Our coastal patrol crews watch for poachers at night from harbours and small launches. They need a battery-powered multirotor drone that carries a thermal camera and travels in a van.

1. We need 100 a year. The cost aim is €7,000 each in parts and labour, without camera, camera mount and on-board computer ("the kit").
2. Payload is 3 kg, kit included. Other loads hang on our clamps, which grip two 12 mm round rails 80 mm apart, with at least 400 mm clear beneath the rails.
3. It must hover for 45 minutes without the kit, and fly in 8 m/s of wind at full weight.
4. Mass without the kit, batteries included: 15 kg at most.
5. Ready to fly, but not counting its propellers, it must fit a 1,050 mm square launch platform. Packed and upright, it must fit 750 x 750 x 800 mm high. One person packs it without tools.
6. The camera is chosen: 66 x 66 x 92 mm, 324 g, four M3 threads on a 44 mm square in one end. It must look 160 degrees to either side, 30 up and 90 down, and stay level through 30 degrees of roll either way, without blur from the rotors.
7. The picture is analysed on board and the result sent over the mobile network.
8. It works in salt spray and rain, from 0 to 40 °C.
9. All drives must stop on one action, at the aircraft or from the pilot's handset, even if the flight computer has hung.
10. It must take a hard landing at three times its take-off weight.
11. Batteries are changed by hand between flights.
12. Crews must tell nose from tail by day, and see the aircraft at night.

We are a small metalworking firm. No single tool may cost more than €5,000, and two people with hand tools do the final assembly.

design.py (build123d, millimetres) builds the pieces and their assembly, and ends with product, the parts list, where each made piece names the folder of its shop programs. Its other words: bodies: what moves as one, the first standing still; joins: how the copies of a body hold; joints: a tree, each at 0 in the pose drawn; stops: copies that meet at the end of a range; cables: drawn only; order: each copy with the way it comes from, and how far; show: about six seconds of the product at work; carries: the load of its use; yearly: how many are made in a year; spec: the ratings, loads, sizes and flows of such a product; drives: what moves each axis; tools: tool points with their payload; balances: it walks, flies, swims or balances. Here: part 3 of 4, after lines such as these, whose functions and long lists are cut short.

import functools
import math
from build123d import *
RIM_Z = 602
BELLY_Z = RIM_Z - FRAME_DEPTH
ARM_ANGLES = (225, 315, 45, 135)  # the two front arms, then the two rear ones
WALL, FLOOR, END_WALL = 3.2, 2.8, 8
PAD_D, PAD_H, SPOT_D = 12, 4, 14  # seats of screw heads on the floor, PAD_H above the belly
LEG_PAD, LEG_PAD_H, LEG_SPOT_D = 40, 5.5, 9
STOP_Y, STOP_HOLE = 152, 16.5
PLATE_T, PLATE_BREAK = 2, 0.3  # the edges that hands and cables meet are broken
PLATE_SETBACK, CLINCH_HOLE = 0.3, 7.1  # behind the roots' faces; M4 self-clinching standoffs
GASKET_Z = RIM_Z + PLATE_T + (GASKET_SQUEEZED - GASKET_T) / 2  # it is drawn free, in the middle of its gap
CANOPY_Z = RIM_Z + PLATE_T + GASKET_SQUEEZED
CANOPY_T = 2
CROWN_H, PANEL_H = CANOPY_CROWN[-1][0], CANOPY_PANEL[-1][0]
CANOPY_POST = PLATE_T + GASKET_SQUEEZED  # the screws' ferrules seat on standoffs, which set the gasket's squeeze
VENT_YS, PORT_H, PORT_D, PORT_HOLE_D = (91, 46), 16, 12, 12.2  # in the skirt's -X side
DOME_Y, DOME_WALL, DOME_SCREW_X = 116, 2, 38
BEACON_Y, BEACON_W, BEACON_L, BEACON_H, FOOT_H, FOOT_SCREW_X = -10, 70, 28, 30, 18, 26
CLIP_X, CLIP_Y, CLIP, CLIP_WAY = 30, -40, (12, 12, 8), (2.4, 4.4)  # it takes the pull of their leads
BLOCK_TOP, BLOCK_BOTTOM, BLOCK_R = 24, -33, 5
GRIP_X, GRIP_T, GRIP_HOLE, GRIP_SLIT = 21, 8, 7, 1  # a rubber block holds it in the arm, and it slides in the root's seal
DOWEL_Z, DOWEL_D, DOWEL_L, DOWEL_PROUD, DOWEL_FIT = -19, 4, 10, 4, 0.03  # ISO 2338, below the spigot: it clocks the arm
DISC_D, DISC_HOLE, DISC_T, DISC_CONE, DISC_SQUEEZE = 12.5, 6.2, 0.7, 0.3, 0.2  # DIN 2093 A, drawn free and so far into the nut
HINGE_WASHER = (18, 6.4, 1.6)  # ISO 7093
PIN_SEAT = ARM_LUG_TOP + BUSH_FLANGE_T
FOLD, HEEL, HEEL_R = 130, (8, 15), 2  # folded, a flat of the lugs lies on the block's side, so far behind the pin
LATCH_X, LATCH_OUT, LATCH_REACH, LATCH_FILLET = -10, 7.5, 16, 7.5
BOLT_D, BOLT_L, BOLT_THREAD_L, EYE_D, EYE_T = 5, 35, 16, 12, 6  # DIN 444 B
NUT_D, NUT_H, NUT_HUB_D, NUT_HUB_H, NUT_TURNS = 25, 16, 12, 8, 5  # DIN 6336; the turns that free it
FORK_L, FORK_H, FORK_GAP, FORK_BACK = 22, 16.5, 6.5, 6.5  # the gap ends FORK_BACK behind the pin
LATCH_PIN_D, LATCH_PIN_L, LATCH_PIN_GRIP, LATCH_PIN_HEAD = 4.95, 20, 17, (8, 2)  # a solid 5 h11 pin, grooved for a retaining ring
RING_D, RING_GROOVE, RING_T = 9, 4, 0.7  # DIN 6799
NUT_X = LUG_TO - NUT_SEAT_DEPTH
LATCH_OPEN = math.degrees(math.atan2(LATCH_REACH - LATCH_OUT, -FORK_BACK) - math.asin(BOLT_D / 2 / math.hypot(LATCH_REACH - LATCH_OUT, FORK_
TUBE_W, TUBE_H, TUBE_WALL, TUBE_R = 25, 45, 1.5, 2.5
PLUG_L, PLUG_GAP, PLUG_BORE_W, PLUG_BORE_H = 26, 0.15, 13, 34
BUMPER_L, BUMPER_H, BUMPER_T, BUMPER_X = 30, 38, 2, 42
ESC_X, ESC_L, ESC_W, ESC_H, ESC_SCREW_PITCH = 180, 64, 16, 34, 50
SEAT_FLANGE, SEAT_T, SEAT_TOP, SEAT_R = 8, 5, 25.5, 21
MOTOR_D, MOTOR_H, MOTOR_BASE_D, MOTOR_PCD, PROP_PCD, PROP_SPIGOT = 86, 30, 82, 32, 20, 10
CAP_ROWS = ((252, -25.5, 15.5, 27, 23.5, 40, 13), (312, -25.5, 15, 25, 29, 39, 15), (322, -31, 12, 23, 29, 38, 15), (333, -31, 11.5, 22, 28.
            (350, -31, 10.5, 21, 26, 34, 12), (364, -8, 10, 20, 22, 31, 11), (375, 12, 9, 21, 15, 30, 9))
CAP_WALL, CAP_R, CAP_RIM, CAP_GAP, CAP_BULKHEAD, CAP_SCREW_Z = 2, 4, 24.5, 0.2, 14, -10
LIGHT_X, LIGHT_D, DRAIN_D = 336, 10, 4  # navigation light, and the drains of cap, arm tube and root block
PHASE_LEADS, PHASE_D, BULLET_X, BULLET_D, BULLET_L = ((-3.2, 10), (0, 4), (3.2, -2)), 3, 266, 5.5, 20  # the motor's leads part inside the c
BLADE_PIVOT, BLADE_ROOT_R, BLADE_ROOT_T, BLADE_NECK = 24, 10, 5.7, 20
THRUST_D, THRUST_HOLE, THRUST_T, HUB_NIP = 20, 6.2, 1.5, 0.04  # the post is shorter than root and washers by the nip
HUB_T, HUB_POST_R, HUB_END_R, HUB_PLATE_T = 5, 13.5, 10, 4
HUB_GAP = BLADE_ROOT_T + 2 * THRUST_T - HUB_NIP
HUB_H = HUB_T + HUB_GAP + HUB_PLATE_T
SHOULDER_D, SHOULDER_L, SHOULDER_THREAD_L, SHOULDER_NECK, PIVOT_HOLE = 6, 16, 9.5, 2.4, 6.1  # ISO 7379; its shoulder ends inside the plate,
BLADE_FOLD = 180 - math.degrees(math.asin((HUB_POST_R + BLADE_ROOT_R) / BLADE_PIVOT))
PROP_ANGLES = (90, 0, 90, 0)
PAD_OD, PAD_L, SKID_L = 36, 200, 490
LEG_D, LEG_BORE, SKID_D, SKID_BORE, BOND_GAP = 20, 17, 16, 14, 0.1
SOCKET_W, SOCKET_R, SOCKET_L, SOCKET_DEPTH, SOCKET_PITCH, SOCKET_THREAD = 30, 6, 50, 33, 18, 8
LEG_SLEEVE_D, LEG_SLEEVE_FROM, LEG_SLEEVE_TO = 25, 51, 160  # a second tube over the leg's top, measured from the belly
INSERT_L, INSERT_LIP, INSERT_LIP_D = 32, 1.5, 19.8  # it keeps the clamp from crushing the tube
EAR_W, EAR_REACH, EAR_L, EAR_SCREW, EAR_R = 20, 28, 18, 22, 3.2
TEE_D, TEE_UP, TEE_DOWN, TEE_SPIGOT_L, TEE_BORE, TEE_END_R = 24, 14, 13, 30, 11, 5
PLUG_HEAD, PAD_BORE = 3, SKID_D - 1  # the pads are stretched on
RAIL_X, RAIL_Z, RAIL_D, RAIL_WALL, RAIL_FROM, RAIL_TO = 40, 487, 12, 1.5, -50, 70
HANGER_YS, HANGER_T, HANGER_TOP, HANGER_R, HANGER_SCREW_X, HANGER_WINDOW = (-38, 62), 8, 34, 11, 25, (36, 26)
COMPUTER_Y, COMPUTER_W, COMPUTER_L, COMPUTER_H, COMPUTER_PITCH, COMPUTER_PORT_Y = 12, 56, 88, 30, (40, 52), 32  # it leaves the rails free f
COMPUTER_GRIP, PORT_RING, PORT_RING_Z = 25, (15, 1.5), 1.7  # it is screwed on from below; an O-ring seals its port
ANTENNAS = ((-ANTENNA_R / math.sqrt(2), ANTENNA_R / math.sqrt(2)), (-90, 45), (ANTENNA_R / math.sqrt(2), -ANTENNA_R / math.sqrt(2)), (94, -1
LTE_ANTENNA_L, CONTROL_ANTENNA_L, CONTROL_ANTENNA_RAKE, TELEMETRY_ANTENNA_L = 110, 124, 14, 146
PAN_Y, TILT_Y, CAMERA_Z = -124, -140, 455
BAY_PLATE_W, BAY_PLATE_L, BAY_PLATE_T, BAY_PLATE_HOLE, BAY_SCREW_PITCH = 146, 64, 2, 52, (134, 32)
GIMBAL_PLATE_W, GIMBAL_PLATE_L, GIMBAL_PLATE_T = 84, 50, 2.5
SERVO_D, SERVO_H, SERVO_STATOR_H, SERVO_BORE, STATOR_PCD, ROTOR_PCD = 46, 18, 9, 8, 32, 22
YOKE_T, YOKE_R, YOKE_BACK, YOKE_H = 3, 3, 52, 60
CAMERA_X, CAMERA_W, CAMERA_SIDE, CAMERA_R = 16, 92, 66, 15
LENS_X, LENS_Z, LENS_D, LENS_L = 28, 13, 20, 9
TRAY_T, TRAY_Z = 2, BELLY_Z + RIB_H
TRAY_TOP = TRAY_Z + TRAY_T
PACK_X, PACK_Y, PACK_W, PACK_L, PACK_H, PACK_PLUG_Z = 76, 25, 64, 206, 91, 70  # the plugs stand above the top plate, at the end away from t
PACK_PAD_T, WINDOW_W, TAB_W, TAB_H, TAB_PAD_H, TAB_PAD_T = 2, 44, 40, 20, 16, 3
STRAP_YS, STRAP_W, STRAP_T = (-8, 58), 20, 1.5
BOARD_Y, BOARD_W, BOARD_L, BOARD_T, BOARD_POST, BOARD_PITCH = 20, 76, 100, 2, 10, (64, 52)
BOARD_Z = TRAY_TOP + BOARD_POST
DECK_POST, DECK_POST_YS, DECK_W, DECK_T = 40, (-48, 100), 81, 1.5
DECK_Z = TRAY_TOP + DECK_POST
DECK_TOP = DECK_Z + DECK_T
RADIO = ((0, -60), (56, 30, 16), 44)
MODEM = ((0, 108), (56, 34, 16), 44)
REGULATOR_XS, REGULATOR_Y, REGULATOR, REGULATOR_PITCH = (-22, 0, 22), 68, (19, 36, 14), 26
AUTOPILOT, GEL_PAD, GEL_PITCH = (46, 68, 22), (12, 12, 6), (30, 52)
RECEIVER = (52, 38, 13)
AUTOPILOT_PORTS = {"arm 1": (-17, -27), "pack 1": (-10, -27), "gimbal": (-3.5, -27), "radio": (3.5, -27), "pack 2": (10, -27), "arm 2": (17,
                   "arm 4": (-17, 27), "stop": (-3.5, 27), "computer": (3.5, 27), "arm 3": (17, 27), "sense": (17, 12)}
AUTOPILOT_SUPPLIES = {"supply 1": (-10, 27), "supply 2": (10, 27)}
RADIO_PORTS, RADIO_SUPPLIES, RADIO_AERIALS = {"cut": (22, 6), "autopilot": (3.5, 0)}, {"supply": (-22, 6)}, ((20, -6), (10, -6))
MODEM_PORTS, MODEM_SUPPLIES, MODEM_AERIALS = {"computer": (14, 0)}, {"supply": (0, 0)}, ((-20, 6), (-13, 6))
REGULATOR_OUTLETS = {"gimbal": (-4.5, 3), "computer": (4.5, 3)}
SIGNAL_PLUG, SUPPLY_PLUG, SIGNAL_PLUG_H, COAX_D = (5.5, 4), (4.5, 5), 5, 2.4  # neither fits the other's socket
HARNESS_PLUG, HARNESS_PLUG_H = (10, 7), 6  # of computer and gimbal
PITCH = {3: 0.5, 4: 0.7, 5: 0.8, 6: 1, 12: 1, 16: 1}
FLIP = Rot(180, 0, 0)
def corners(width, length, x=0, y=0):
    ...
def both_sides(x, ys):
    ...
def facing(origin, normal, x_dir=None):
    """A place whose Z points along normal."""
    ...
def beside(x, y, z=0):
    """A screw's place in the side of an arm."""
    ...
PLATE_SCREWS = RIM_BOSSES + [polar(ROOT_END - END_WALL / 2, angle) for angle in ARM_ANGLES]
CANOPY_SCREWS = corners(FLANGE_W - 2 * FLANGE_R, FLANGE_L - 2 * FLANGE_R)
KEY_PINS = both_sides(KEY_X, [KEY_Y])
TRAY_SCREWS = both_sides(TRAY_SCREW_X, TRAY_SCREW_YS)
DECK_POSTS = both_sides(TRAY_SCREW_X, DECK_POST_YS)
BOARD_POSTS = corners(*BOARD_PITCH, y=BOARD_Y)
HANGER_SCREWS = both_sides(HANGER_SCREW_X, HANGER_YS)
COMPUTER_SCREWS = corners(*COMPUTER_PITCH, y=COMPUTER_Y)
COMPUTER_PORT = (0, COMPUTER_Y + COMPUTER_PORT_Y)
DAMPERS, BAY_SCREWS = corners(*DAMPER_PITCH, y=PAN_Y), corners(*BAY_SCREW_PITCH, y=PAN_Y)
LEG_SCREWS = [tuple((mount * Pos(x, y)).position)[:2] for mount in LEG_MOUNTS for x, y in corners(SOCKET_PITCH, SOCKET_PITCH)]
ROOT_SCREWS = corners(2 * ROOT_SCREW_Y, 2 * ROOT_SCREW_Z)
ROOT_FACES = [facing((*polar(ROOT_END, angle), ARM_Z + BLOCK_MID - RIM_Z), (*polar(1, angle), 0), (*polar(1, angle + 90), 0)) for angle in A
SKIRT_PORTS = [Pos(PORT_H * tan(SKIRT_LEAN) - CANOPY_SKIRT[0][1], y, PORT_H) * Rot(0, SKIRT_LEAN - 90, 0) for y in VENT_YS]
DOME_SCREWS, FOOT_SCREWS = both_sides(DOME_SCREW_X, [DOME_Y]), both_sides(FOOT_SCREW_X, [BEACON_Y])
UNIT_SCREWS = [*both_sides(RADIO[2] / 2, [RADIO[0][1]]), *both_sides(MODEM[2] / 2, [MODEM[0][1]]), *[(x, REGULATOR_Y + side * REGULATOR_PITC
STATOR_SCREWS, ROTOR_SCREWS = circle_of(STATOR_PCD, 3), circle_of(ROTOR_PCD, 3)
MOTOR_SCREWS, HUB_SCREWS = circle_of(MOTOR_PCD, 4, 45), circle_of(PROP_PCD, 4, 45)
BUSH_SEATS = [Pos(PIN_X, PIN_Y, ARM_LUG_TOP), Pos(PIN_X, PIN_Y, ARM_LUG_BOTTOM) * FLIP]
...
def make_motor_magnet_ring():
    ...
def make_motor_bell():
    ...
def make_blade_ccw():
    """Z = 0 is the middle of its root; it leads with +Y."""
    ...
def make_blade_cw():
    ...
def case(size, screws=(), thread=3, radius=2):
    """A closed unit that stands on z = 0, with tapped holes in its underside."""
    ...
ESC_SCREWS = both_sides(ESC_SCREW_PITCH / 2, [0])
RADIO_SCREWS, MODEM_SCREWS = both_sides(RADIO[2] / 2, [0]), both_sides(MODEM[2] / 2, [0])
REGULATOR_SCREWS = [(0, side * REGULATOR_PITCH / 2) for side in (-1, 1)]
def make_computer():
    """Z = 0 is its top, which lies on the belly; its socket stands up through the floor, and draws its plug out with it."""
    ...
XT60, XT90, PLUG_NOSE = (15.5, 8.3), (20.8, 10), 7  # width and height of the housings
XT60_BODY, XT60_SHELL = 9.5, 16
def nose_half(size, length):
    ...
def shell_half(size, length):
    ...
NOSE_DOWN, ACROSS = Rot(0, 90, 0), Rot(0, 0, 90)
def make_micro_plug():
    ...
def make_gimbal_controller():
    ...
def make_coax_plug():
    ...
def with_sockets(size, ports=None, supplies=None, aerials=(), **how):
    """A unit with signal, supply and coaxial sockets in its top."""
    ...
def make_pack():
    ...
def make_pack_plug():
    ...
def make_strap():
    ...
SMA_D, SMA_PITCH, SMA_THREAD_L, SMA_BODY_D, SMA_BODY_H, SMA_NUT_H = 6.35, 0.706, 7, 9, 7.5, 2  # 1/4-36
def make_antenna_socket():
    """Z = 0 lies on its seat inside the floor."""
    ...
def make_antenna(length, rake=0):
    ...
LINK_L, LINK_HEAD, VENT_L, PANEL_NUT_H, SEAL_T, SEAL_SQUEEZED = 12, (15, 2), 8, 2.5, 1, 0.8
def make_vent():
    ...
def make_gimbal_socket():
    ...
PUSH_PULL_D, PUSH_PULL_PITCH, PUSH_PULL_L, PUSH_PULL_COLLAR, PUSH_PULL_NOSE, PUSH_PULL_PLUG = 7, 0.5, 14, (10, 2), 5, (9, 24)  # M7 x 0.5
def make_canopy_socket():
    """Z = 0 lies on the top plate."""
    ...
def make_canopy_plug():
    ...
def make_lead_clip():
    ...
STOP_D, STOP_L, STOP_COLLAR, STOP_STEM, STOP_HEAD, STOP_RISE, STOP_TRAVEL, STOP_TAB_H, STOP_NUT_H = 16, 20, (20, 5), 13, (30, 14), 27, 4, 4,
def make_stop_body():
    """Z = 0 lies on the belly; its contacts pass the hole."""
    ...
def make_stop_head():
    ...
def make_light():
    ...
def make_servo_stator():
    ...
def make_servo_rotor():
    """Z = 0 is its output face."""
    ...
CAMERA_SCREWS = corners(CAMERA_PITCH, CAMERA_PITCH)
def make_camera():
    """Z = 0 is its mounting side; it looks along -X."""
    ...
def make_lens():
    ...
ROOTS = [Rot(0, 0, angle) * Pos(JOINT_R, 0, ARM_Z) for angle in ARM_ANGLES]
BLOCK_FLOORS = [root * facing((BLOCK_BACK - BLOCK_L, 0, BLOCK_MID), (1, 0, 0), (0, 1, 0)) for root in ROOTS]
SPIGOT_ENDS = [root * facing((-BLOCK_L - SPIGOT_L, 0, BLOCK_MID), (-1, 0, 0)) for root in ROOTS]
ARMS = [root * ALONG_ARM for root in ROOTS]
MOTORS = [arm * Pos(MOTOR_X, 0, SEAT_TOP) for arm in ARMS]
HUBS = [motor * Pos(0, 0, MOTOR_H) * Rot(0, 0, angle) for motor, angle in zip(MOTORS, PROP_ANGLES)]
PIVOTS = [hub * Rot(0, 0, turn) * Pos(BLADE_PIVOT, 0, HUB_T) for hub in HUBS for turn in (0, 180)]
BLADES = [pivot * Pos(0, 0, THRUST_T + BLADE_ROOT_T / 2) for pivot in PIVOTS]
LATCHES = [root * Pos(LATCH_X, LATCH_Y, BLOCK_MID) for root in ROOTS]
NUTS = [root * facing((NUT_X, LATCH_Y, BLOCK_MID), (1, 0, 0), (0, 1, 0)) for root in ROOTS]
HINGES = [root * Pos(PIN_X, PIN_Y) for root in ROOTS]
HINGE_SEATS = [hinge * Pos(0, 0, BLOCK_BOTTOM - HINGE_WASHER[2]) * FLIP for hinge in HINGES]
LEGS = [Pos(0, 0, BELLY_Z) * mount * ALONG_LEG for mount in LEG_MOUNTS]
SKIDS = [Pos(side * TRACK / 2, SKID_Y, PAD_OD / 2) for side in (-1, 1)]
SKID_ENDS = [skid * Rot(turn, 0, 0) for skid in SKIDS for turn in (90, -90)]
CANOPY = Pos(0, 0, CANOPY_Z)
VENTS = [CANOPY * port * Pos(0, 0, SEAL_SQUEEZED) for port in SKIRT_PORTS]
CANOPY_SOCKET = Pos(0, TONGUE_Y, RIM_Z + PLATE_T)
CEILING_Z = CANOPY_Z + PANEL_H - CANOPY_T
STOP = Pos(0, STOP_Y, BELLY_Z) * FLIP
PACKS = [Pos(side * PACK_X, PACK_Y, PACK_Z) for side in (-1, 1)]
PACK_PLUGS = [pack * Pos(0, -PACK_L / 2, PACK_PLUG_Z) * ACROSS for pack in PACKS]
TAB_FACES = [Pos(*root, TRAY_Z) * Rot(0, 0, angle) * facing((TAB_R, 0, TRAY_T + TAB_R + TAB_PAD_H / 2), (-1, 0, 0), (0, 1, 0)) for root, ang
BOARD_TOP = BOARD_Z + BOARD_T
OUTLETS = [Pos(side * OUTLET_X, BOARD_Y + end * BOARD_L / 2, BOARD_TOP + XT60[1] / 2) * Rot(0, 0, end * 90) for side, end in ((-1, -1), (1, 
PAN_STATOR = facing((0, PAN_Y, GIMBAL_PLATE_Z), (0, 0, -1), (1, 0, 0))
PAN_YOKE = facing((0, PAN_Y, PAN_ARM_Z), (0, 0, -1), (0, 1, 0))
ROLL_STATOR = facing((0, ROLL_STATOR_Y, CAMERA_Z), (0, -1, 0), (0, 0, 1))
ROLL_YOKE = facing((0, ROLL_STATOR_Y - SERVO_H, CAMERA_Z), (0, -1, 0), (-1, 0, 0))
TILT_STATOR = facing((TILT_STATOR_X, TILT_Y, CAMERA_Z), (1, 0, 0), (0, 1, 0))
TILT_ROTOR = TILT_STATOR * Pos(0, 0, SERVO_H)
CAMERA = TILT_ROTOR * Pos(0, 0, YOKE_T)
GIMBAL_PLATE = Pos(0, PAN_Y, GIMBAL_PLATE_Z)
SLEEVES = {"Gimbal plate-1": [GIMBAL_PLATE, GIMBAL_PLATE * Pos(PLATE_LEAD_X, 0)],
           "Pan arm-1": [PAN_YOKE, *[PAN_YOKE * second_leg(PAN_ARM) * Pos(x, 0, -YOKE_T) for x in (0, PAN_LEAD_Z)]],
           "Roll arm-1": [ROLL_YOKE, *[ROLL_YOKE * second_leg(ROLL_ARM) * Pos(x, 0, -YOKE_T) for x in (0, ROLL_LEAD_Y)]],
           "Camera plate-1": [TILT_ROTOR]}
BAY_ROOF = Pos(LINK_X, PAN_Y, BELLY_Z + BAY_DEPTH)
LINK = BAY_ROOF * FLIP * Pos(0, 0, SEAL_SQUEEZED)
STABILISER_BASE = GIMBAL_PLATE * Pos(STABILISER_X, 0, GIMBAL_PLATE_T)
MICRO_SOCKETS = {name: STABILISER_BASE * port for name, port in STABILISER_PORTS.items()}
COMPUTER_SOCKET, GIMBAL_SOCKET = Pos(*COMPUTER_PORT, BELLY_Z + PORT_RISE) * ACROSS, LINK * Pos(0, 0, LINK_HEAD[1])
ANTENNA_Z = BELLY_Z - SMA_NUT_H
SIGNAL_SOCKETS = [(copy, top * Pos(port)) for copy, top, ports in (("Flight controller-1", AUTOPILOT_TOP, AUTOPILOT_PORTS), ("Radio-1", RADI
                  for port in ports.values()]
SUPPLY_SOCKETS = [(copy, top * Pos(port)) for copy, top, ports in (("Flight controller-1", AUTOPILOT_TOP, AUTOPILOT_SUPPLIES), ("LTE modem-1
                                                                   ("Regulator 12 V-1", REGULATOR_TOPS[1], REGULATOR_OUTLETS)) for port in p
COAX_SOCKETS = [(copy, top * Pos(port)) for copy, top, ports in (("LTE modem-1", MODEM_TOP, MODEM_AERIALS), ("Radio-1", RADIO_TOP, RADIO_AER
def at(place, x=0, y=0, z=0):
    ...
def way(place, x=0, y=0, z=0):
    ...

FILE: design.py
def spots(points, z, turn=Location()):
    return [Pos(x, y, z) * turn for x, y in points]


def on(places, points, z, turn=Location()):
    return [place * spot for place in places for spot in spots(points, z, turn)]


def put(shape, places):
    return [place * shape for place in places]


if __name__ == "__main__":
    m3x6, m3x8, m3x10, m4x8 = (make_button_screw(*size) for size in ((3, 6), (3, 8), (3, 10), (4, 8)))
    m4x12, tip_cap = make_socket_screw(4, 12), make_tip_cap()
    servo_stator, servo_rotor = make_servo_stator(), make_servo_rotor()
    assembly = Compound(children=[
        Pos(0, 0, RIM_Z) * make_frame(),  # Frame-1
        Pos(0, 0, RIM_Z) * make_top_plate(),  # Top plate-1
        *put(m3x8, spots(PLATE_SCREWS, RIM_Z + PLATE_T)),  # Plate screw
        *put(tube(CLINCH_HOLE, 4, CANOPY_POST), spots(CANOPY_SCREWS, RIM_Z)),  # Canopy post
        *put(make_pilot_pin(), spots(KEY_PINS, RIM_Z + PLATE_T)),  # Pilot pin
        *put(m3x6, spots(KEY_PINS, RIM_Z, FLIP)),  # Pilot screw
        CANOPY_SOCKET * make_canopy_socket(),  # Canopy socket-1
        CANOPY_SOCKET * Pos(0, 0, -PLATE_T) * FLIP * hexagon(PUSH_PULL_D, 9, PANEL_NUT_H),  # Socket nut-1
        CANOPY_SOCKET * Pos(0, 0, PUSH_PULL_COLLAR[1]) * make_canopy_plug(),  # Canopy plug-1
        Pos(0, 0, GASKET_Z) * make_canopy_gasket(),  # Canopy gasket-1
        CANOPY * make_canopy(),  # Canopy-1
        *put(make_canopy_ferrule(), spots(CANOPY_SCREWS, CANOPY_Z)),  # Canopy ferrule
        *put(make_canopy_screw(), spots(CANOPY_SCREWS, CANOPY_Z + FERRULE_L)),  # Canopy screw
        Pos(CLIP_X, CLIP_Y, CEILING_Z) * FLIP * make_lead_clip(),  # Lead clip-1
        CANOPY * Pos(0, DOME_Y, CROWN_H) * make_receiver_dome(),  # Receiver dome-1
        CANOPY * Pos(0, DOME_Y, CROWN_H) * case(RECEIVER, radius=5),  # Satellite receiver-1
        CANOPY * Pos(0, BEACON_Y, PANEL_H) * make_beacon_foot(),  # Beacon foot-1
        CANOPY * Pos(0, BEACON_Y, PANEL_H + FOOT_H) * case((BEACON_W, BEACON_L, BEACON_H)),  # Beacon-1
        *put(make_tapping_screw(), spots(DOME_SCREWS, CANOPY_Z + CROWN_H - CANOPY_T, FLIP) + spots(FOOT_SCREWS, CEILING_Z, FLIP)),  # Cover screw
        *put(tube(15, PORT_D, SEAL_T), [*[CANOPY * port for port in SKIRT_PORTS], BAY_ROOF * FLIP]),  # Port seal
        *put(make_vent(), VENTS),  # Vent
        *put(hexagon(PORT_D, 14, PANEL_NUT_H), [*on([CANOPY * port for port in SKIRT_PORTS], [(0, 0)], -CANOPY_T, FLIP), BAY_ROOF * Pos(0, 0, WALL)]),  # Panel nut
        STOP * make_stop_body(),  # Stop button-1
        STOP * make_stop_head(),  # Stop head-1
        Pos(0, STOP_Y, BELLY_Z + FLOOR) * hexagon(STOP_D, 19, STOP_NUT_H),  # Stop nut-1
        *put(make_dowel(), on([Pos(0, 0, RIM_Z) * face for face in ROOT_FACES], [(0, DOWEL_Z)], DOWEL_PROUD - DOWEL_L)),  # Root dowel
        *put(make_root_block(), ROOTS),  # Root block
        *put(make_socket_screw(5, 12), on(BLOCK_FLOORS, ROOT_SCREWS, 0)),  # Root screw
        *put(make_cable_seal(), SPIGOT_ENDS),  # Cable seal
        *put(make_hinge_pin(), on(HINGES, [(0, 0)], PIN_SEAT)),  # Hinge pin
        *put(tube(*HINGE_WASHER), on(HINGES, [(0, 0)], BLOCK_BOTTOM, FLIP)),  # Hinge washer
        *put(make_disc_spring(), [seat * Pos(0, 0, z) for seat in HINGE_SEATS for z in (0, DISC_T)]),  # Hinge spring
        *put(make_lock_nut(6, 10, 5.2, 7), on(HINGE_SEATS, [(0, 0)], 2 * DISC_T + DISC_CONE - DISC_SQUEEZE)),  # Hinge nut
        *put(make_latch_bolt(), LATCHES),  # Latch bolt
        *put(make_latch_pin(), on(LATCHES, [(0, 0)], FORK_H / 2)),  # Latch pin
        *put(make_retaining_ring(), on(LATCHES, [(0, 0)], FORK_H / 2 - LATCH_PIN_GRIP - RING_T, ACROSS)),  # Latch ring
        *put(make_latch_nut(), NUTS),  # Latch nut
        *put(make_arm_fitting(), ROOTS),  # Arm fitting
        *put(make_hinge_bush(), [root * seat for root in ROOTS for seat in BUSH_SEATS]),  # Hinge bush
        *put(make_cable_grip(), [arm * facing((GRIP_X, 0, 0), (1, 0, 0), (0, 1, 0)) for arm in ARMS]),  # Cable grip
        *put(make_arm_tube(), ARMS),  # Arm tube
        *put(make_bumper(), [arm * BUMPER_SEAT for arm in ARMS]),  # Bumper
        *put(m3x8, [arm * BUMPER_SEAT * Pos(0, 0, BUMPER_T) for arm in ARMS]),  # Bumper screw
        *put(m3x6, [arm * screw for arm in ARMS for screw in TUBE_SCREWS]),  # Tube screw
        *put(case((ESC_L, ESC_W, ESC_H), ESC_SCREWS), on(ARMS, [(ESC_X, ESC_Y)], TUBE_WALL - TUBE_H / 2)),  # Motor controller
        *put(m3x6, on([arm * Pos(ESC_X, ESC_Y) for arm in ARMS], ESC_SCREWS, -TUBE_H / 2, FLIP)),  # Controller screw
        *put(make_motor_seat(), ARMS),  # Motor seat
        *put(make_motor_base(), MOTORS),  # Motor base
        *put(make_motor_stator(), MOTORS),  # Motor stator
        *put(tube(BEARING_D, BEARING_BORE, BEARING_T), [motor * Pos(0, 0, z) for motor in MOTORS for z in BEARING_ZS]),  # Motor bearing
        *put(make_motor_magnet_ring(), MOTORS),  # Motor magnet ring
        *put(make_motor_bell(), MOTORS),  # Motor bell
        *put(make_socket_screw(4, 10), on(MOTORS, MOTOR_SCREWS, -SEAT_T, FLIP)),  # Motor screw
        *put(tube(BULLET_D, PHASE_D, BULLET_L), [arm * facing((BULLET_X, y, z), (1, 0, 0)) for arm in ARMS for y, z in PHASE_LEADS]),  # Phase connector
        *put(tip_cap, ARMS[:2]),  # Orange cap
        *put(tip_cap, ARMS[2:]),  # Green cap
        *put(m3x10, [arm * beside(CAP_SCREW_X, side * CAP_SCREW_Y, CAP_SCREW_Z) for arm in ARMS for side in (-1, 1)]),  # Cap screw
        *put(make_light(), on(ARMS, [(LIGHT_X, 0)], CAP_ROWS[3][1])),  # Navigation light
        *put(make_hub(), HUBS),  # Hub
        *put(make_hub_plate(), on(HUBS, [(0, 0)], HUB_T + HUB_GAP)),  # Hub plate
        *put(make_socket_screw(3, 25), on(HUBS, HUB_SCREWS, HUB_H)),  # Hub screw
        *put(make_shoulder_screw(), on(PIVOTS, [(0, 0)], SHOULDER_L - HUB_T, FLIP)),  # Blade pivot
        *put(tube(10, 5.3, 1), on(PIVOTS, [(0, 0)], HUB_H - HUB_T)),  # Pivot washer
        *put(make_lock_nut(5, 8, 4.7, 6.2), on(PIVOTS, [(0, 0)], HUB_H - HUB_T + 1)),  # Pivot nut

        *put(tube(THRUST_D, THRUST_HOLE, THRUST_T), [pivot * Pos(0, 0, z) for pivot in PIVOTS for z in (0, THRUST_T + BLADE_ROOT_T)]),  # Blade washer
        *put(make_blade_ccw(), BLADES[0:2] + BLADES[4:6]),  # Blade CCW
        *put(make_blade_cw(), BLADES[2:4] + BLADES[6:8]),  # Blade CW
        *put(make_leg_socket(), LEGS),  # Leg socket
        *put(m4x12, spots(LEG_SCREWS, BELLY_Z + LEG_PAD_H)),  # Socket screw
        *put(make_thumb_screw(4, EAR_W, 16, 3.5, 9.5), [leg * CLAMP_SCREW for leg in LEGS]),  # Leg clamp screw
        *put(make_socket_screw(4, SOCKET_W), [leg * CROSS_SCREW for leg in LEGS]),  # Leg cross screw
        *put(make_leg_tube(), on(LEGS, [(0, 0)], TUBE_TOP)),  # Leg tube
        *put(tube(LEG_SLEEVE_D, LEG_D + 2 * BOND_GAP, LEG_SLEEVE_TO - LEG_SLEEVE_FROM), on(LEGS, [(0, 0)], -LEG_SLEEVE_TO)),  # Leg sleeve
        *put(make_leg_insert(), on(LEGS, [(0, 0)], TUBE_TOP)),  # Leg insert
        *put(make_skid_tee(), [facing(skid.position, way(leg, z=1), tuple(Vector(way(leg, z=1)).cross(Vector(0, 1, 0)))) for skid, leg in zip(SKIDS, LEGS)]),  # Skid tee
        *put(tube(SKID_D, SKID_BORE, SKID_L - 2 * PLUG_HEAD), on(SKID_ENDS[::2], [(0, 0)], PLUG_HEAD - SKID_L / 2)),  # Skid tube
        *put(make_skid_pad(), on(SKID_ENDS, [(0, 0)], SKID_L / 2 - PLUG_HEAD - PAD_L)),  # Skid pad
        *put(make_skid_plug(), on(SKID_ENDS, [(0, 0)], SKID_L / 2 - PLUG_HEAD)),  # Skid plug
        *put(make_rail_hanger(), spots([(0, y) for y in HANGER_YS], BELLY_Z, Rot(90, 0, 0))),  # Rail hanger
        *put(m4x12, spots(HANGER_SCREWS, BELLY_Z + PAD_H)),  # Hanger screw
        *put(make_payload_rail(), spots(both_sides(RAIL_X, [RAIL_TO]), RAIL_Z, Rot(90, 0, 0))),  # Payload rail
        *put(make_set_screw(), spots(both_sides(RAIL_X, HANGER_YS), RAIL_Z - HANGER_R, FLIP)),  # Rail screw
        Pos(0, COMPUTER_Y, BELLY_Z) * make_computer(),  # Computer-1
        Pos(*COMPUTER_PORT, BELLY_Z + PORT_RING_Z) * make_o_ring(*PORT_RING),  # Port ring-1
        *put(make_socket_screw(3, 30), spots(COMPUTER_SCREWS, BELLY_Z - COMPUTER_GRIP, FLIP)),  # Computer screw
        *put(make_antenna_socket(), spots(ANTENNAS, BELLY_Z + PAD_H)),  # Antenna socket
        *put(hexagon(SMA_D, 8, SMA_NUT_H), spots(ANTENNAS, ANTENNA_Z)),  # Antenna nut
        *put(make_antenna(LTE_ANTENNA_L), spots(ANTENNAS[:2], ANTENNA_Z)),  # LTE antenna
        Pos(*ANTENNAS[2], ANTENNA_Z) * Rot(0, 0, ARM_ANGLES[1]) * make_antenna(CONTROL_ANTENNA_L, CONTROL_ANTENNA_RAKE),  # Control antenna-1
        Pos(*ANTENNAS[3], ANTENNA_Z) * make_antenna(TELEMETRY_ANTENNA_L),  # Telemetry antenna-1
        LINK * make_gimbal_socket(),  # Gimbal socket-1
        *put(nose_half(HARNESS_PLUG, HARNESS_PLUG_H), [COMPUTER_SOCKET * NOSE_DOWN, GIMBAL_SOCKET * NOSE_DOWN]),  # Harness plug
        Pos(0, PAN_Y, BELLY_Z - BAY_PLATE_T) * make_bay_plate(),  # Bay plate-1
        *put(m3x8, spots(BAY_SCREWS, BELLY_Z - BAY_PLATE_T, FLIP)),  # Bay screw
        *put(make_damper_rubber(), spots(DAMPERS, BELLY_Z)),  # Damper rubber
        GIMBAL_PLATE * make_gimbal_plate(),  # Gimbal plate-1
        STABILISER_BASE * make_gimbal_controller(),  # Gimbal controller-1
        *put(make_micro_plug(), MICRO_SOCKETS.values()),  # Micro plug
        *put(servo_stator, [PAN_STATOR, ROLL_STATOR, TILT_STATOR]),  # Gimbal stator
        *put(servo_rotor, [PAN_YOKE, ROLL_YOKE, TILT_ROTOR]),  # Gimbal rotor
        *put(m3x8, on([PAN_STATOR], STATOR_SCREWS, -GIMBAL_PLATE_T, FLIP) + on([ROLL_STATOR, TILT_STATOR], STATOR_SCREWS, -YOKE_T, FLIP)),  # Stator screw
        *put(m3x8, on([PAN_YOKE, ROLL_YOKE], ROTOR_SCREWS, YOKE_T)),  # Rotor screw
        PAN_YOKE * make_pan_arm(),  # Pan arm-1
        ROLL_YOKE * make_roll_arm(),  # Roll arm-1
        TILT_ROTOR * make_camera_plate(),  # Camera plate-1
        *put(tube(SERVO_BORE - 0.2, SERVO_BORE - 1.4, YOKE_T), sum(SLEEVES.values(), [])),  # Cable sleeve
        *put(make_countersunk_screw(), on([CAMERA], ROTOR_SCREWS, 0)),  # Tilt screw
        CAMERA * make_camera(),  # Camera-1
        *put(make_lens(), [facing((CAMERA_X + side * LENS_X, TILT_Y - CAMERA_SIDE / 2 - LENS_L, CAMERA_Z + LENS_Z), (0, -1, 0)) for side in (-1, 1)]),  # Camera lens
        *put(m3x8, on([TILT_ROTOR], CAMERA_SCREWS, 0, FLIP)),  # Camera screw
        Pos(0, 0, TRAY_Z) * make_battery_tray(),  # Battery tray-1
        *put(m4x8, spots(TRAY_SCREWS, TRAY_TOP)),  # Tray screw
        *put(make_pack_pad(), on(PACKS, [(0, 0)], -PACK_PAD_T)),  # Pack pad
        *put(make_tab_pad(), TAB_FACES),  # Tab pad
        *put(make_pack(), PACKS),  # Battery pack
        *put(make_strap(), [Pos(side * PACK_X, y, TRAY_Z) for side in (-1, 1) for y in STRAP_YS]),  # Strap
        *put(make_pack_plug(), PACK_PLUGS),  # Pack plug
        *put(hexagon(3, 5.5, BOARD_POST), spots(BOARD_POSTS, TRAY_TOP)),  # Board post
        *put(m3x6, spots(BOARD_POSTS, TRAY_Z, FLIP) + spots(BOARD_POSTS, BOARD_TOP)),  # Board screw
        Pos(0, BOARD_Y, BOARD_Z) * make_power_board(),  # Power board-1
        *put(nose_half(XT60, XT60_BODY), OUTLETS),  # Arm outlet
        *put(shell_half(XT60, XT60_SHELL), OUTLETS),  # Arm plug
        *put(hexagon(4, 7, DECK_POST), spots(DECK_POSTS, TRAY_TOP)),  # Deck post
        *put(m4x8, spots(DECK_POSTS, TRAY_Z, FLIP) + spots(DECK_POSTS, DECK_TOP)),  # Deck screw
        Pos(0, 0, DECK_Z) * make_deck(),  # Deck-1
        Pos(*RADIO[0], DECK_TOP) * with_sockets(RADIO[1], RADIO_PORTS, RADIO_SUPPLIES, aerials=RADIO_AERIALS, screws=RADIO_SCREWS),  # Radio-1
        Pos(*MODEM[0], DECK_TOP) * with_sockets(MODEM[1], MODEM_PORTS, MODEM_SUPPLIES, MODEM_AERIALS, screws=MODEM_SCREWS),  # LTE modem-1
        *put(case(REGULATOR, REGULATOR_SCREWS), spots([(x, REGULATOR_Y) for x in REGULATOR_XS[::2]], DECK_TOP)),  # Regulator 5 V
        Pos(REGULATOR_XS[1], REGULATOR_Y, DECK_TOP) * with_sockets(REGULATOR, supplies=REGULATOR_OUTLETS, screws=REGULATOR_SCREWS),  # Regulator 12 V-1
        *put(m3x6, spots(UNIT_SCREWS, DECK_Z, FLIP)),  # Unit screw
        *put(case(GEL_PAD, radius=0.5), spots(corners(*GEL_PITCH), DECK_TOP)),  # Damping pad
        Pos(0, 0, DECK_TOP + GEL_PAD[2]) * with_sockets(AUTOPILOT, AUTOPILOT_PORTS, AUTOPILOT_SUPPLIES, radius=3),  # Flight controller-1
        *put(nose_half(SIGNAL_PLUG, SIGNAL_PLUG_H), [place * NOSE_DOWN for _, place in SIGNAL_SOCKETS]),  # Signal plug
        *put(nose_half(SUPPLY_PLUG, SIGNAL_PLUG_H), [place * NOSE_DOWN for _, place in SUPPLY_SOCKETS]),  # Supply plug
        *put(make_coax_plug(), [place for _, place in COAX_SOCKETS]),  # Coax plug
    ])


def made(folder, material, finish):
    return {"folder": folder, "material": material, "finish": finish}


def unit(name, material, finish, grams, threads=()):
    return {"bought": name, "material": material, "finish": finish, "grams": grams, **({"threads": list(threads)} if threads else {})}


def standard(name, finish="stainless steel"):
    return {"bought": name, "finish": finish}


def threads(points, size, start, end, male=False, pitch=None):
    return [{"male": male, "d": size, "pitch": pitch or PITCH[size], "from": [x, y, start], "to": [x, y, end]} for x, y in points]


def names(piece, count, block=0):
    """The copies of a piece, count to each arm, leg or joint: those of that block."""
    return [f"{piece}-{block * count + k + 1}" for k in range(count)]


def step(copies, direction, travel):
    return {"put": [copies] if isinstance(copies, str) else copies, "from": list(direction), "travel": travel}


def first(*copies):
    return {"put": list(copies)}


AXIS = [(0, 0)]
ABOVE, BELOW, AHEAD, BEHIND, LEFT, RIGHT = (0, 0, 1), (0, 0, -1), (0, -1, 0), (0, 1, 0), (-1, 0, 0), (1, 0, 0)
GREY, BLACK, DARK = "#4f5154 paint", "black anodised", "black stainless"
MOTOR = "brushless outrunner motor 8108, 100 KV, 48 V 40 A, 85 N of thrust with a 28 inch propeller"
SERVO = "hollow-shaft gimbal motor 4108, 12 V 1.2 A, 0.15 N m, with bearings, magnetic encoder and potted CAN driver"
CAMERA_UNIT = "thermal and daylight camera 640 x 512, 12 V 10 W, sealed, with the gimbal's inertial sensor"
STOP_UNIT = "emergency stop button 16 mm, 30 mm head, twist release, 1 NO + 1 NC, IP65"
CAPTIVE = "captive panel screw M4, flare-mounted, knurled 12 mm knob, stainless"
SMA_NUT = threads(AXIS, SMA_D, 0, SMA_NUT_H - SMA_THREAD_L - 1, pitch=SMA_PITCH)
BOLT_THREAD = [{"male": True, "d": BOLT_D, "pitch": PITCH[BOLT_D], "from": [BOLT_L - BOLT_THREAD_L, 0, 0], "to": [BOLT_L, 0, 0]}]

# Screws without a lock nut or locking patch go in with thread locker, and those that pass the floor with thread sealant. The screws are A4 stainless.
pieces = {
    "Frame": made("frame", "aluminium A356", GREY),
    "Top plate": made("top_plate", "aluminium 5052-H32", GREY),
    "Canopy": made("canopy", "ASA", "#3a3d42 plastic"),
    "Canopy gasket": made("canopy_gasket", "foam", "black foam"),
    "Receiver dome": made("receiver_dome", "PA12", "#2e3338 plastic"),
    "Beacon foot": made("beacon_foot", "PA12", "#8a8f94 plastic"),
    "Root block": made("root_block", "aluminium 6061-T6", "#47494c anodised"),
    "Hinge pin": made("hinge_pin", "stainless steel 316", "stainless steel"),
    "Arm fitting": made("arm_fitting", "aluminium 6061-T6", "#2b2b2f anodised"),
    "Arm tube": made("arm_tube", "aluminium 6063-T6", "#49494c paint"),
    "Cable grip": made("cable_grip", "rubber EPDM", "black rubber"),
    "Bumper": made("bumper", "PA12", "#c4bd1e plastic"),
    "Motor seat": made("motor_seat", "aluminium 6061-T6", BLACK),
    "Orange cap": made("tip_cap", "ASA", "#ff6c0c plastic"),
    "Green cap": made("tip_cap", "ASA", "#62d412 plastic"),
    "Hub": made("hub", "aluminium 6061-T6", BLACK),
    "Hub plate": made("hub_plate", "aluminium 5052-H32", BLACK),
    "Leg socket": made("leg_socket", "aluminium 6061-T6", "#7c1c2c anodised"),
    "Leg insert": made("leg_insert", "aluminium 6061-T6", BLACK),
    "Skid tee": made("skid_tee", "aluminium 6061-T6", BLACK),
    "Skid pad": made("skid_pad", "foam", "#343434 foam"),
    "Rail hanger": made("rail_hanger", "aluminium 6061-T6", BLACK),
    "Payload rail": made("payload_rail", "aluminium 6063-T6", "#9a9a9c anodised"),
    "Gimbal plate": made("gimbal_plate", "aluminium 5052-H32", BLACK),
    "Bay plate": made("bay_plate", "aluminium 5052-H32", BLACK),
    "Pan arm": made("pan_arm", "aluminium 5052-H32", BLACK),
    "Roll arm": made("roll_arm", "aluminium 5052-H32", BLACK),
    "Camera plate": made("camera_plate", "aluminium 5052-H32", BLACK),
    "Battery tray": made("battery_tray", "aluminium 5052-H32", BLACK),
    "Pack pad": made("pack_pad", "rubber EPDM", "black rubber"),
    "Tab pad": made("tab_pad", "foam", "black foam"),
    "Deck": made("deck", "aluminium 5052-H32", BLACK),
    "Power board": made("power_board", "FR4", "green"),
    "Motor base": unit(MOTOR, "aluminium", "#a8aaac anodised", 45, threads(MOTOR_SCREWS, 4, 0, TAP_DEPTH)),
    "Motor stator": unit(MOTOR, "copper on silicon steel", "copper", 120),
    "Motor bearing": unit(MOTOR, "stainless steel", "stainless steel", 10),
    "Motor magnet ring": unit(MOTOR, "steel and neodymium", "blackened steel", 55),
    "Motor bell": unit(MOTOR, "aluminium and steel", "#a8aaac anodised", 40, threads(HUB_SCREWS, 3, MOTOR_H, MOTOR_H - BELL_THREAD)),
    "Motor controller": unit("potted brushless speed controller 48 V 60 A, for 12S, with opto-isolated input, 12 V light output and regeneration cut off at 53 V", "aluminium", BLACK, 70, threads(ESC_SCREWS, 3, 0, 7)),
    "Blade CCW": unit("folding propeller blade 28 x 9.2 inch, anticlockwise, with moulded-in steel bush", "carbon fibre composite", "#45474a plastic", 48),
    "Blade CW": unit("folding propeller blade 28 x 9.2 inch, clockwise, with moulded-in steel bush", "carbon fibre composite", "#45474a plastic", 48),
    "Navigation light": unit("sealed LED navigation light 12 V 0.5 W", "PC", "clear", 3),
    "Leg tube": unit("roll-wrapped carbon tube 20 x 17, cut to length and cross-drilled", "carbon fibre composite", "#1d1a1a plastic", 67),
    "Leg sleeve": unit("roll-wrapped carbon tube 25 x 20.2, cut to length", "carbon fibre composite", "#1d1a1a plastic", 29),
    "Skid tube": unit("roll-wrapped carbon tube 16 x 14, cut to length", "carbon fibre composite", "#1d1a1a plastic", 36),
    "Skid plug": unit("tube end plug or cap, plug for tube dia. 16 x 1-2", "polyethylene", "black plastic", 1),
    "Gimbal stator": unit(SERVO, "aluminium and steel", BLACK, 55, threads(STATOR_SCREWS, 3, 0, TAP_DEPTH)),
    "Gimbal rotor": unit(SERVO, "aluminium and steel", BLACK, 38, threads(ROTOR_SCREWS, 3, 0, -TAP_DEPTH)),
    "Camera": unit(CAMERA_UNIT, "aluminium", "#1c1c1e paint", 320, threads(CAMERA_SCREWS, 3, 0, TAP_DEPTH)),
    "Camera lens": unit(CAMERA_UNIT, "germanium", "#d8dcd8 paint", 2),
    "Gimbal controller": unit("potted three-axis gimbal controller 12 V 1 W, with CAN bus and outputs limited to 1.5 A, self-adhesive", "aluminium", BLACK, 9),
    "Damper rubber": unit("hollow gimbal damping ball 17 x 12.2 for 8 mm holes, 200 g, 1.15 N/mm", "silicone rubber, 30 shore a", "black rubber", 1.5),
    "Battery pack": unit("lithium polymer battery pack 12S, 44.4 V 11 Ah 25C, in a hard case, with protection board, ideal-diode output, soft start, 100 A fuse, thermistor, CAN gauge and XT90 (2+2) socket",
                         "lithium polymer cells", "#25354f plastic", 2500),
    "Strap": {**unit("hook-and-loop battery strap 20 x 380", "nylon webbing", "#b02020 fabric", 9), "flexible": True},
    "Pack plug": unit("XT90 (2+2) plug with signal pins, angled, 45 A, 90 A for seconds", "PA6", "yellow plastic", 16),
    "Arm outlet": unit("XT60PW-F board connector, 30 A, 60 A for seconds", "PA6", "yellow plastic", 4),
    "Arm plug": unit("XT60 cable plug, 30 A, 60 A for seconds", "PA6", "yellow plastic", 4),
    "Phase connector": unit("3.5 mm bullet connector pair in its sleeve, 60 A", "brass", "yellow plastic", 1.5),
    "Signal plug": unit("keyed, latching signal plug", "PA6", "white plastic", 0.2),
    "Supply plug": unit("keyed, latching supply plug, 5 A", "PA6", "red plastic", 0.3),
    "Micro plug": unit("keyed, latching micro plug 4 x 3", "PA6", "white plastic", 0.1),
    "Harness plug": unit("sealed 12-pin plug, keyed and latching, angled, 5 A", "PA6", "black plastic", 2),
    "Gimbal socket": unit("sealed 12-pin panel socket M12 x 1, 5 A", "aluminium", BLACK, 5, threads(AXIS, PORT_D, 0, -LINK_L, True)),
    "Canopy plug": unit("push-pull plug, 9-pin, keyed and self-latching, 5,000 matings", "brass", "chrome", 7),
    "Canopy socket": unit("push-pull panel socket M7 x 0.5, 9-pin", "brass", "chrome", 3, threads(AXIS, PUSH_PULL_D, 0, -PUSH_PULL_L / 2, True, PUSH_PULL_PITCH)),
    "Socket nut": unit("panel nut M7 x 0.5", "brass", "chrome", 0.7, threads(AXIS, PUSH_PULL_D, 0, PANEL_NUT_H, pitch=PUSH_PULL_PITCH)),
    "Lead clip": unit("self-adhesive cable clip 12 x 12", "PA6", "black plastic", 1),
    "Coax plug": unit("MMCX coaxial plug", "brass", "brass", 0.4),
    "Flight controller": unit("flight controller 5 V 2.5 W, with three inertial units, barometer, two power inputs and current-limited ports", "aluminium", "#3b4a5c anodised", 75),
    "Damping pad": unit("self-adhesive foam damping pad 12 x 12 x 6", "foam", "#e0c040 foam", 0.3),
    "Radio": unit("2.4 GHz control and telemetry radio 5 V 3 W, with two power inputs and a switch output of its own, paired with handset and pocket stop", "aluminium", BLACK, 40, threads(RADIO_SCREWS, 3, 0, 7)),
    "LTE modem": unit("LTE modem 12 V 4 W", "aluminium", "#b8babc anodised", 45, threads(MODEM_SCREWS, 3, 0, 7)),
    "Regulator 5 V": unit("potted step-down regulator 60 V to 5 V 3 A", "aluminium", BLACK, 18, threads(REGULATOR_SCREWS, 3, 0, 7)),
    "Regulator 12 V": unit("potted step-down regulator 60 V to 12 V 5 A, 8 A peak, with outputs limited to 1, 2 and 5 A", "aluminium", BLACK, 22, threads(REGULATOR_SCREWS, 3, 0, 7)),
    "Computer": unit("sealed fanless edge computer 12 V 15 W", "aluminium", BLACK, 260),
    "Satellite receiver": unit("GNSS receiver with compass 5 V 0.5 W, self-adhesive", "ABS", "black plastic", 32),
    "Beacon": unit("remote identification beacon with antenna 5 V 0.5 W, self-adhesive", "ASA", "#4d6488 plastic", 35),
    "Stop button": unit(STOP_UNIT, "PA6", "black plastic", 9, threads(AXIS, STOP_D, 0, -STOP_L / 2, True)),
    "Stop head": unit(STOP_UNIT, "PA6", "#b01c24 plastic", 6),
    "Stop nut": unit("panel nut M16 x 1", "PA6", "grey plastic", 0.6, threads(AXIS, STOP_D, 0, STOP_NUT_H)),
    "Vent": unit("membrane vent plug M12 x 1", "PA6", "black plastic", 2, threads(AXIS, PORT_D, 0, -VENT_L, True)),
    "Port seal": unit("flat sealing ring 12 x 15 x 1, EPDM", "rubber EPDM", "black rubber", 0.1),
    "Canopy ferrule": unit(CAPTIVE, "stainless steel 303", DARK, 2),
    "Pilot pin": unit("locating pin 5 x 10 with tapered nose, tapped M3, stainless", "stainless steel 303", "stainless steel", 1.1, threads(AXIS, 3, 0, TAP_DEPTH)),
    "Panel nut": unit("panel nut M12 x 1", "stainless steel", "stainless steel", 1.2, threads(AXIS, PORT_D, 0, PANEL_NUT_H)),
    "Antenna socket": unit("SMA bulkhead socket, angled, sealed", "stainless steel", "stainless steel", 4, threads(AXIS, SMA_D, -PAD_H, -PAD_H - SMA_THREAD_L, True, SMA_PITCH)),
    "Antenna nut": unit("SMA panel nut 1/4-36", "stainless steel", DARK, 0.4, threads(AXIS, SMA_D, 0, SMA_NUT_H, pitch=SMA_PITCH)),
    "LTE antenna": unit("LTE rod antenna 110 mm, SMA", "TPU", "black plastic", 10, SMA_NUT),
    "Control antenna": unit("2.4 GHz rod antenna 124 mm, SMA", "TPU", "black plastic", 11, SMA_NUT),
    "Telemetry antenna": unit("2.4 GHz rod antenna 146 mm, SMA", "TPU", "black plastic", 13, SMA_NUT),
    "Hinge bush": unit("flanged plain bush 8 x 10 x 7.5, flange 15, plastic", "filled pa6 with solid lubricant", "dark grey plastic", 0.45),
    "Latch bolt": unit("swing bolt DIN 444 B M5 x 35, A4 stainless", "stainless steel 316", DARK, 8.5, BOLT_THREAD),
    "Latch nut": unit("star knob DIN 6336 25, M5 stainless through bush with locking insert, 1.5 N m by hand", "PA6, glass-filled", "black plastic", 7, threads(AXIS, BOLT_D, 0, NUT_H)),
    "Latch pin": unit("clevis pin 5 h11 x 20 with head and groove, stainless", "stainless steel 303", "stainless steel", 3.8),
    "Latch ring": standard("DIN6799 4"),
    "Blade pivot": unit("shoulder screw 6 x 16, M5, ISO 7379, A4 stainless", "stainless steel 316", "stainless steel", 7.3, threads(AXIS, 5, -SHOULDER_NECK, -SHOULDER_THREAD_L, True)),
    "Canopy screw": unit(CAPTIVE, "stainless steel 303", DARK, 5.5, threads(AXIS, 4, -FERRULE_L, -FERRULE_L - CANOPY_POST, True)),
    "Leg clamp screw": unit("knurled thumb screw M4 x 20, with collar and nylon locking patch, head 16 x 9.5", "stainless steel 303", "stainless steel", 9.3, threads(AXIS, 4, 0, -EAR_W, True)),
    "Board post": unit("hexagon standoff M3 x 10, female-female, 5.5 across flats, aluminium", "aluminium", "aluminium", 0.6, threads(AXIS, 3, 0, BOARD_POST)),
    "Deck post": unit("hexagon standoff M4 x 40, female-female, 7 across flats, aluminium", "aluminium", "aluminium", 3.6, threads(AXIS, 4, 0, DECK_POST)),
    "Cable seal": unit("split rubber grommet for an 18 mm bore and a 7.5 mm cable", "rubber EPDM", "black rubber", 4.5),
    "Cable sleeve": unit("cable sleeve 6.6 x 7.8 x 3, nylon", "PA6", "black plastic", 0.05),
    "Blade washer": unit("thrust washer 6.2 x 20 x 1.5, plastic", "filled pa6 with solid lubricant", "dark grey plastic", 0.6),
    "Hinge spring": {**unit("disc spring DIN 2093 A, 12.5 x 6.2 x 0.7, stainless, 550 N at 0.2", "stainless spring steel 301", "stainless steel", 0.5), "flexible": True},
    "Pivot washer": standard("ISO7089 M5", DARK),
    "Pivot nut": standard("ISO7040 M5", DARK),
    "Port ring": standard("ORING 15x1.5", "black rubber"),
    "Hinge washer": unit("large washer ISO7093 M6, 18 x 1.6, stainless", "stainless steel 316", "stainless steel", 2.8),
    "Root dowel": standard("ISO2338 4x10"),
    "Hinge nut": standard("ISO7040 M6"),
    "Canopy post": standard("STANDOFF M4x5"),
    "Cover screw": standard("TAPPING 2.9x9.5"),
    "Rail screw": standard("ISO4026 M4x5"),
    "Tilt screw": standard("ISO10642 M3x8"),
    "Root screw": standard("ISO4762 M5x12"),
    "Leg cross screw": standard("ISO4762 M4x30", DARK),
    "Computer screw": standard("ISO4762 M3x30", DARK),
    "Motor screw": standard("ISO4762 M4x10"),
    "Hub screw": standard("ISO4762 M3x25", DARK),
    **dict.fromkeys(("Socket screw", "Hanger screw"), standard("ISO4762 M4x12")),
    **dict.fromkeys(("Tube screw", "Controller screw", "Board screw", "Unit screw", "Pilot screw"), standard("ISO7380 M3x6", DARK)),
    **dict.fromkeys(("Plate screw", "Bumper screw", "Stator screw", "Rotor screw", "Camera screw", "Bay screw"), standard("ISO7380 M3x8", DARK)),
    "Cap screw": standard("ISO7380 M3x10", DARK),
    **dict.fromkeys(("Tray screw", "Deck screw"), standard("ISO7380 M4x8")),
}

bodies = {"frame": ["Frame-1"]}
joints, stops, joins, drives = [], [], [], []
arm_steps, propeller_steps, leg_steps = [], [], []

for k, (root, arm, motor) in enumerate(zip(ROOTS, ARMS, MOTORS)):
    n = k + 1
    cap = f"{'Orange' if k < 2 else 'Green'} cap-{k % 2 + 1}"
    blades = names("Blade CW" if k % 2 else "Blade CCW", 2, k // 2)
    bushes, tube_screws, cap_screws, bullets = names("Hinge bush", 2, k), names("Tube screw", 5, k), names("Cap screw", 2, k), names("Phase connector", 3, k)
    washers, springs = names("Blade washer", 4, k), names("Hinge spring", 2, k)
    still_motor, bell = [f"Motor base-{n}", f"Motor stator-{n}", *names("Motor bearing", 2, k)], [f"Motor bell-{n}", f"Motor magnet ring-{n}"]
    bodies[f"latch {n}"], bodies[f"nut {n}"] = [f"Latch bolt-{n}"], [f"Latch nut-{n}"]
    bodies[f"arm {n}"] = [*[f"{piece}-{n}" for piece in ("Arm tube", "Arm fitting", "Cable grip", "Bumper", "Bumper screw", "Motor controller", "Motor seat", "Navigation light")],
                          cap, *bushes, *bullets, *tube_screws, *cap_screws, *still_motor, *names("Controller screw", 2, k), *names("Motor screw", 4, k)]
    bodies[f"rotor {n}"] = [*bell, f"Hub-{n}", f"Hub plate-{n}", *names("Hub screw", 4, k),
                            *washers, *[copy for piece in ("Blade pivot", "Pivot washer", "Pivot nut") for copy in names(piece, 2, k)]]
    clamp, freed = [f"Latch nut-{n}", f"Arm fitting-{n}"], {f"nut {n}": 360 * NUT_TURNS}
    joints += [
        {"name": f"latch {n}", "type": "hinge", "on": "frame", "moves": f"latch {n}", "at": at(LATCHES[k]), "axis": BELOW, "range": [0, LATCH_OPEN], "after": freed, "holds_by": clamp},
        {"name": f"nut {n}", "type": "screw", "on": f"latch {n}", "moves": f"nut {n}", "at": at(NUTS[k]), "axis": way(root, x=1), "pitch": PITCH[BOLT_D],
         "range": [0, 360 * math.ceil((LATCH_X + BOLT_L - NUT_X) / PITCH[BOLT_D])], "comes_out": True, "holds_by": clamp},
        {"name": f"fold {n}", "type": "hinge", "on": "frame", "moves": f"arm {n}", "at": at(HINGES[k]), "axis": ABOVE, "range": [0, FOLD],
         "after": {**freed, f"latch {n}": LATCH_OPEN, **({f"rotor {n}": PROP_ANGLES[k]} if PROP_ANGLES[k] else {})}, "holds_by": clamp},
        {"name": f"rotor {n}", "type": "hinge", "on": f"arm {n}", "moves": f"rotor {n}", "at": at(motor), "axis": way(motor, z=1)},
    ]
    stops += [{"joint": f"nut {n}", "at": 0, "between": clamp},
              {"joint": f"latch {n}", "at": 0, "between": [f"Latch bolt-{n}", f"Arm fitting-{n}"]},
              {"joint": f"latch {n}", "at": LATCH_OPEN, "between": [f"Latch bolt-{n}", f"Root block-{n}"]},
              *[{"joint": f"fold {n}", "at": end, "between": [f"Arm fitting-{n}", f"Root block-{n}"]} for end in (0, FOLD)]]
    for j, blade in enumerate(blades):
        name = f"blade {2 * k + j + 1}"
        bodies[name] = [blade]
        joints.append({"name": name, "type": "hinge", "on": f"rotor {n}", "moves": name, "at": at(BLADES[2 * k + j]), "axis": way(motor, z=1),
                       "range": [-BLADE_FOLD, BLADE_FOLD], "holds_by": [washers[2 * j + 1], blade]})
        stops += [{"joint": name, "at": side * BLADE_FOLD, "between": [blade, f"Hub-{n}"]} for side in (-1, 1)]
    drives.append({"joint": f"rotor {n}", "by": [f"Motor stator-{n}", f"Motor magnet ring-{n}"], "rated": 2, "peak": 2.8, "speed": 22200})  # 3,700 rpm at 30 A
    joins += [[f"Arm tube-{n}", f"Arm fitting-{n}", "glue"], [f"Navigation light-{n}", cap, "glue"], [f"Cable grip-{n}", f"Arm fitting-{n}", "glue"], [f"Cable seal-{n}", f"Root block-{n}", "press"],
              [f"Root dowel-{n}", "Frame-1", "press"], [f"Latch ring-{n}", f"Latch pin-{n}", "snap"],
              *[[bush, f"Arm fitting-{n}", "press"] for bush in bushes], [f"Arm outlet-{n}", "Power board-1", "solder"],
              [f"Arm plug-{n}", f"Arm outlet-{n}", "press"]]  # a plug holds by its sprung contacts and comes off by hand
    out, back, up, down, hinge_side, lock_side = (way(arm, *v) for v in (RIGHT, LEFT, ABOVE, BELOW, BEHIND, AHEAD))
    arm_steps += [
        step(f"Root dowel-{n}", way(root, x=1), 10), step(f"Root block-{n}", way(root, x=1), 10), step(names("Root screw", 4, k), way(root, x=1), 55),
        {"group": f"fitting {n}", "steps": [first(f"Arm fitting-{n}"), step(bushes[0], ABOVE, 15), step(bushes[1], BELOW, 15)]},
        {"group": f"motor {n}", "steps": [first(*still_motor, *bell), step(f"Motor seat-{n}", down, 55), step(names("Motor screw", 4, k), down, 15)]},
        {"group": f"cap {n}", "steps": [first(cap), step(f"Navigation light-{n}", down, 10)]},
        {"group": f"arm {n}", "steps": [
            first(f"Arm tube-{n}"), step(f"Motor controller-{n}", out, 115), step(names("Controller screw", 2, k), down, 10),
            step(f"@fitting {n}", back, PLUG_L + 5), step(f"Cable grip-{n}", back, 50),
            step(f"@motor {n}", out, PLUG_L + 5), step(tube_screws[:3], lock_side, 10), step(tube_screws[3:], hinge_side, 10),
            step(bullets, lock_side, 30), step(f"Bumper-{n}", hinge_side, 20), step(f"Bumper screw-{n}", hinge_side, 15),
            step(f"@cap {n}", down, 70), step(cap_screws[0], lock_side, 20), step(cap_screws[1], hinge_side, 20)]},
        step(f"@arm {n}", way(root, x=1), 30), step(f"Hinge pin-{n}", ABOVE, 70), step(f"Hinge washer-{n}", BELOW, 15),
        *[step(spring, BELOW, 15) for spring in springs], step(f"Hinge nut-{n}", BELOW, 15), step(f"Cable seal-{n}", way(root, x=-1), 25),
        step(f"Latch bolt-{n}", lock_side, 20), step(f"Latch pin-{n}", ABOVE, 40), step(f"Latch ring-{n}", lock_side, 15), step(f"Latch nut-{n}", way(root, x=1), 12),
    ]
    propeller_steps += [
        {"group": f"propeller {n}", "steps": [first(f"Hub-{n}"), step(washers[::2], up, 10), step(blades, up, 15), step(washers[1::2], up, 10),
                                              step(f"Hub plate-{n}", up, 10), step(names("Blade pivot", 2, k), down, 30), step(names("Pivot washer", 2, k), up, 12), step(names("Pivot nut", 2, k), up, 12)]},
        step(f"@propeller {n}", up, 15), step(names("Hub screw", 4, k), up, 30),
    ]

for k, leg in enumerate(LEGS):
    n = k + 1
    pads, plugs = names("Skid pad", 2, k), names("Skid plug", 2, k)
    joins += [[f"Leg tube-{n}", f"Leg socket-{n}", "clamp"], [f"Leg tube-{n}", f"Skid tee-{n}", "glue"], [f"Skid tube-{n}", f"Skid tee-{n}", "glue"], [f"Leg insert-{n}", f"Leg tube-{n}", "glue"],
              [f"Leg sleeve-{n}", f"Leg tube-{n}", "glue"], *[[copy, f"Skid tube-{n}", "press"] for copy in pads + plugs]]  # the foam pads are stretched on
    leg_steps += [
        {"group": f"leg {n}", "steps": [first(f"Skid tee-{n}"), step(f"Leg tube-{n}", way(leg, z=1), TEE_SPIGOT_L + 5), step(f"Leg sleeve-{n}", way(leg, z=1), LEG_SLEEVE_TO),
                                        step(f"Leg insert-{n}", way(leg, z=1), INSERT_L + 5), step(f"Skid tube-{n}", AHEAD, SKID_L / 2 + 15),
                                        step(plugs[0], AHEAD, 15), step(plugs[1], BEHIND, 15), step(pads[0], AHEAD, PAD_L + 5), step(pads[1], BEHIND, PAD_L + 5)]},
        step(f"@leg {n}", way(leg, z=-1), SOCKET_DEPTH + 5), step(f"Leg cross screw-{n}", way(leg, y=-1), SOCKET_W + 5), step(f"Leg clamp screw-{n}", way(leg, y=-1), EAR_W + 5),
    ]

sleeves = {}
for plate, places in SLEEVES.items():
    sleeves[plate] = [f"Cable sleeve-{sum(map(len, sleeves.values())) + k + 1}" for k in range(len(places))]
    joins += [[sleeve, plate, "glue"] for sleeve in sleeves[plate]]

def sleeved(plate):
    """The steps that glue the cable sleeves into a plate of the gimbal."""
    return {"group": plate, "steps": [first(plate), *[step(sleeve, way(place, z=1), 5) for sleeve, place in zip(sleeves[plate], SLEEVES[plate])]]}


bodies["pan"] = ["Pan arm-1", *sleeves["Pan arm-1"], "Gimbal rotor-1", "Gimbal stator-2", *names("Rotor screw", 3), *names("Stator screw", 3, 1)]
bodies["roll"] = ["Roll arm-1", *sleeves["Roll arm-1"], "Gimbal rotor-2", "Gimbal stator-3", *names("Rotor screw", 3, 1), *names("Stator screw", 3, 2)]
bodies["camera"] = ["Camera-1", "Camera plate-1", *sleeves["Camera plate-1"], "Gimbal rotor-3", *names("Camera lens", 2), *names("Tilt screw", 3), *names("Camera screw", 4)]
bodies["stop"] = ["Stop head-1"]
joints += [
    {"name": "stop", "type": "slide", "on": "frame", "moves": "stop", "at": at(STOP, z=STOP_RISE), "axis": ABOVE, "range": [0, STOP_TRAVEL], "holds_by": ["Stop head-1", "Stop button-1"]},
    {"name": "pan", "type": "hinge", "on": "frame", "moves": "pan", "at": at(PAN_YOKE), "axis": ABOVE, "range": [-160, 160]},
    {"name": "roll", "type": "hinge", "on": "pan", "moves": "roll", "at": at(ROLL_YOKE), "axis": BEHIND, "range": [-30, 30]},
    {"name": "tilt", "type": "hinge", "on": "roll", "moves": "camera", "at": at(TILT_ROTOR), "axis": LEFT, "range": [-90, 30]},
]
drives += [{"joint": joint, "by": [f"Gimbal stator-{k + 1}", f"Gimbal rotor-{k + 1}"], "rated": 0.15, "peak": 0.2, "speed": 90} for k, joint in enumerate(("pan", "roll", "tilt"))]
joins += [
    *[[post, "Top plate-1", "press"] for post in names("Canopy post", 4)],
    *[[ferrule, "Canopy-1", "press"] for ferrule in names("Canopy ferrule", 4)],  # flared into the flange
    *[[ball, plate, "snap"] for ball in names("Damper rubber", 4) for plate in ("Gimbal plate-1", "Bay plate-1")],
    *[[pad, other, "glue"] for pad in names("Damping pad", 4) for other in ("Deck-1", "Flight controller-1")],
    *[[strap, other, "tie"] for k in range(2) for strap in names("Strap", 2, k) for other in (f"Battery pack-{k + 1}", "Battery tray-1")],  # closed by hook and loop
    *[[pad, "Battery tray-1", "glue"] for pad in names("Pack pad", 2) + names("Tab pad", 6)],
    *[[f"Pack plug-{n}", f"Battery pack-{n}", "press"] for n in (1, 2)],  # held by their sprung contacts
    *[[f"{plug}-{k + 1}", copy, "press"] for plug, sockets in (("Signal plug", SIGNAL_SOCKETS), ("Supply plug", SUPPLY_SOCKETS), ("Coax plug", COAX_SOCKETS)) for k, (copy, _) in enumerate(sockets)],  # they latch
    *[[plug, "Gimbal controller-1", "press"] for plug in names("Micro plug", len(MICRO_SOCKETS))],  # they latch
    ["Harness plug-1", "Computer-1", "press"], ["Harness plug-2", "Gimbal socket-1", "press"], ["Canopy plug-1", "Canopy socket-1", "press"],  # they latch
    ["Gimbal controller-1", "Gimbal plate-1", "glue"], ["Lead clip-1", "Canopy-1", "glue"],
    ["Canopy gasket-1", "Top plate-1", "glue"], ["Satellite receiver-1", "Canopy-1", "glue"], ["Beacon-1", "Beacon foot-1", "glue"],
    ["Top plate-1", "Frame-1", "glue"], ["Receiver dome-1", "Canopy-1", "glue"], ["Beacon foot-1", "Canopy-1", "glue"],  # screwed down on a bed of sealant that can be cut
]

order = [
    first("Frame-1"), step(names("Antenna socket", 4), ABOVE, 85), step(names("Antenna nut", 4), BELOW, 10),
    step("Port seal-3", BELOW, 30), step("Gimbal socket-1", BELOW, 45), step("Panel nut-3", ABOVE, 50), step(["Stop button-1", "Stop head-1"], BELOW, 30), step("Stop nut-1", ABOVE, 80),
    step(names("Leg socket", 2), BELOW, 20), step(names("Socket screw", 8), ABOVE, 85),
    {"group": "computer", "steps": [first("Computer-1"), step("Port ring-1", ABOVE, 15)]}, step("@computer", BELOW, 25), step(names("Computer screw", 4), BELOW, 40),
    step("Harness plug-1", ABOVE, 65),
    step(names("Rail hanger", 2), BELOW, 40), step(names("Hanger screw", 4), ABOVE, 85), step(names("Payload rail", 2), AHEAD, 125), step(names("Rail screw", 4), BELOW, 10),
    *[sleeved(plate) for plate in SLEEVES],
    {"group": "camera", "steps": [first("Gimbal stator-3", "Gimbal rotor-3"), step("@Camera plate-1", RIGHT, 10), step(names("Tilt screw", 3), RIGHT, 10),
                                  step(["Camera-1", *names("Camera lens", 2)], RIGHT, 10), step(names("Camera screw", 4), LEFT, 25)]},
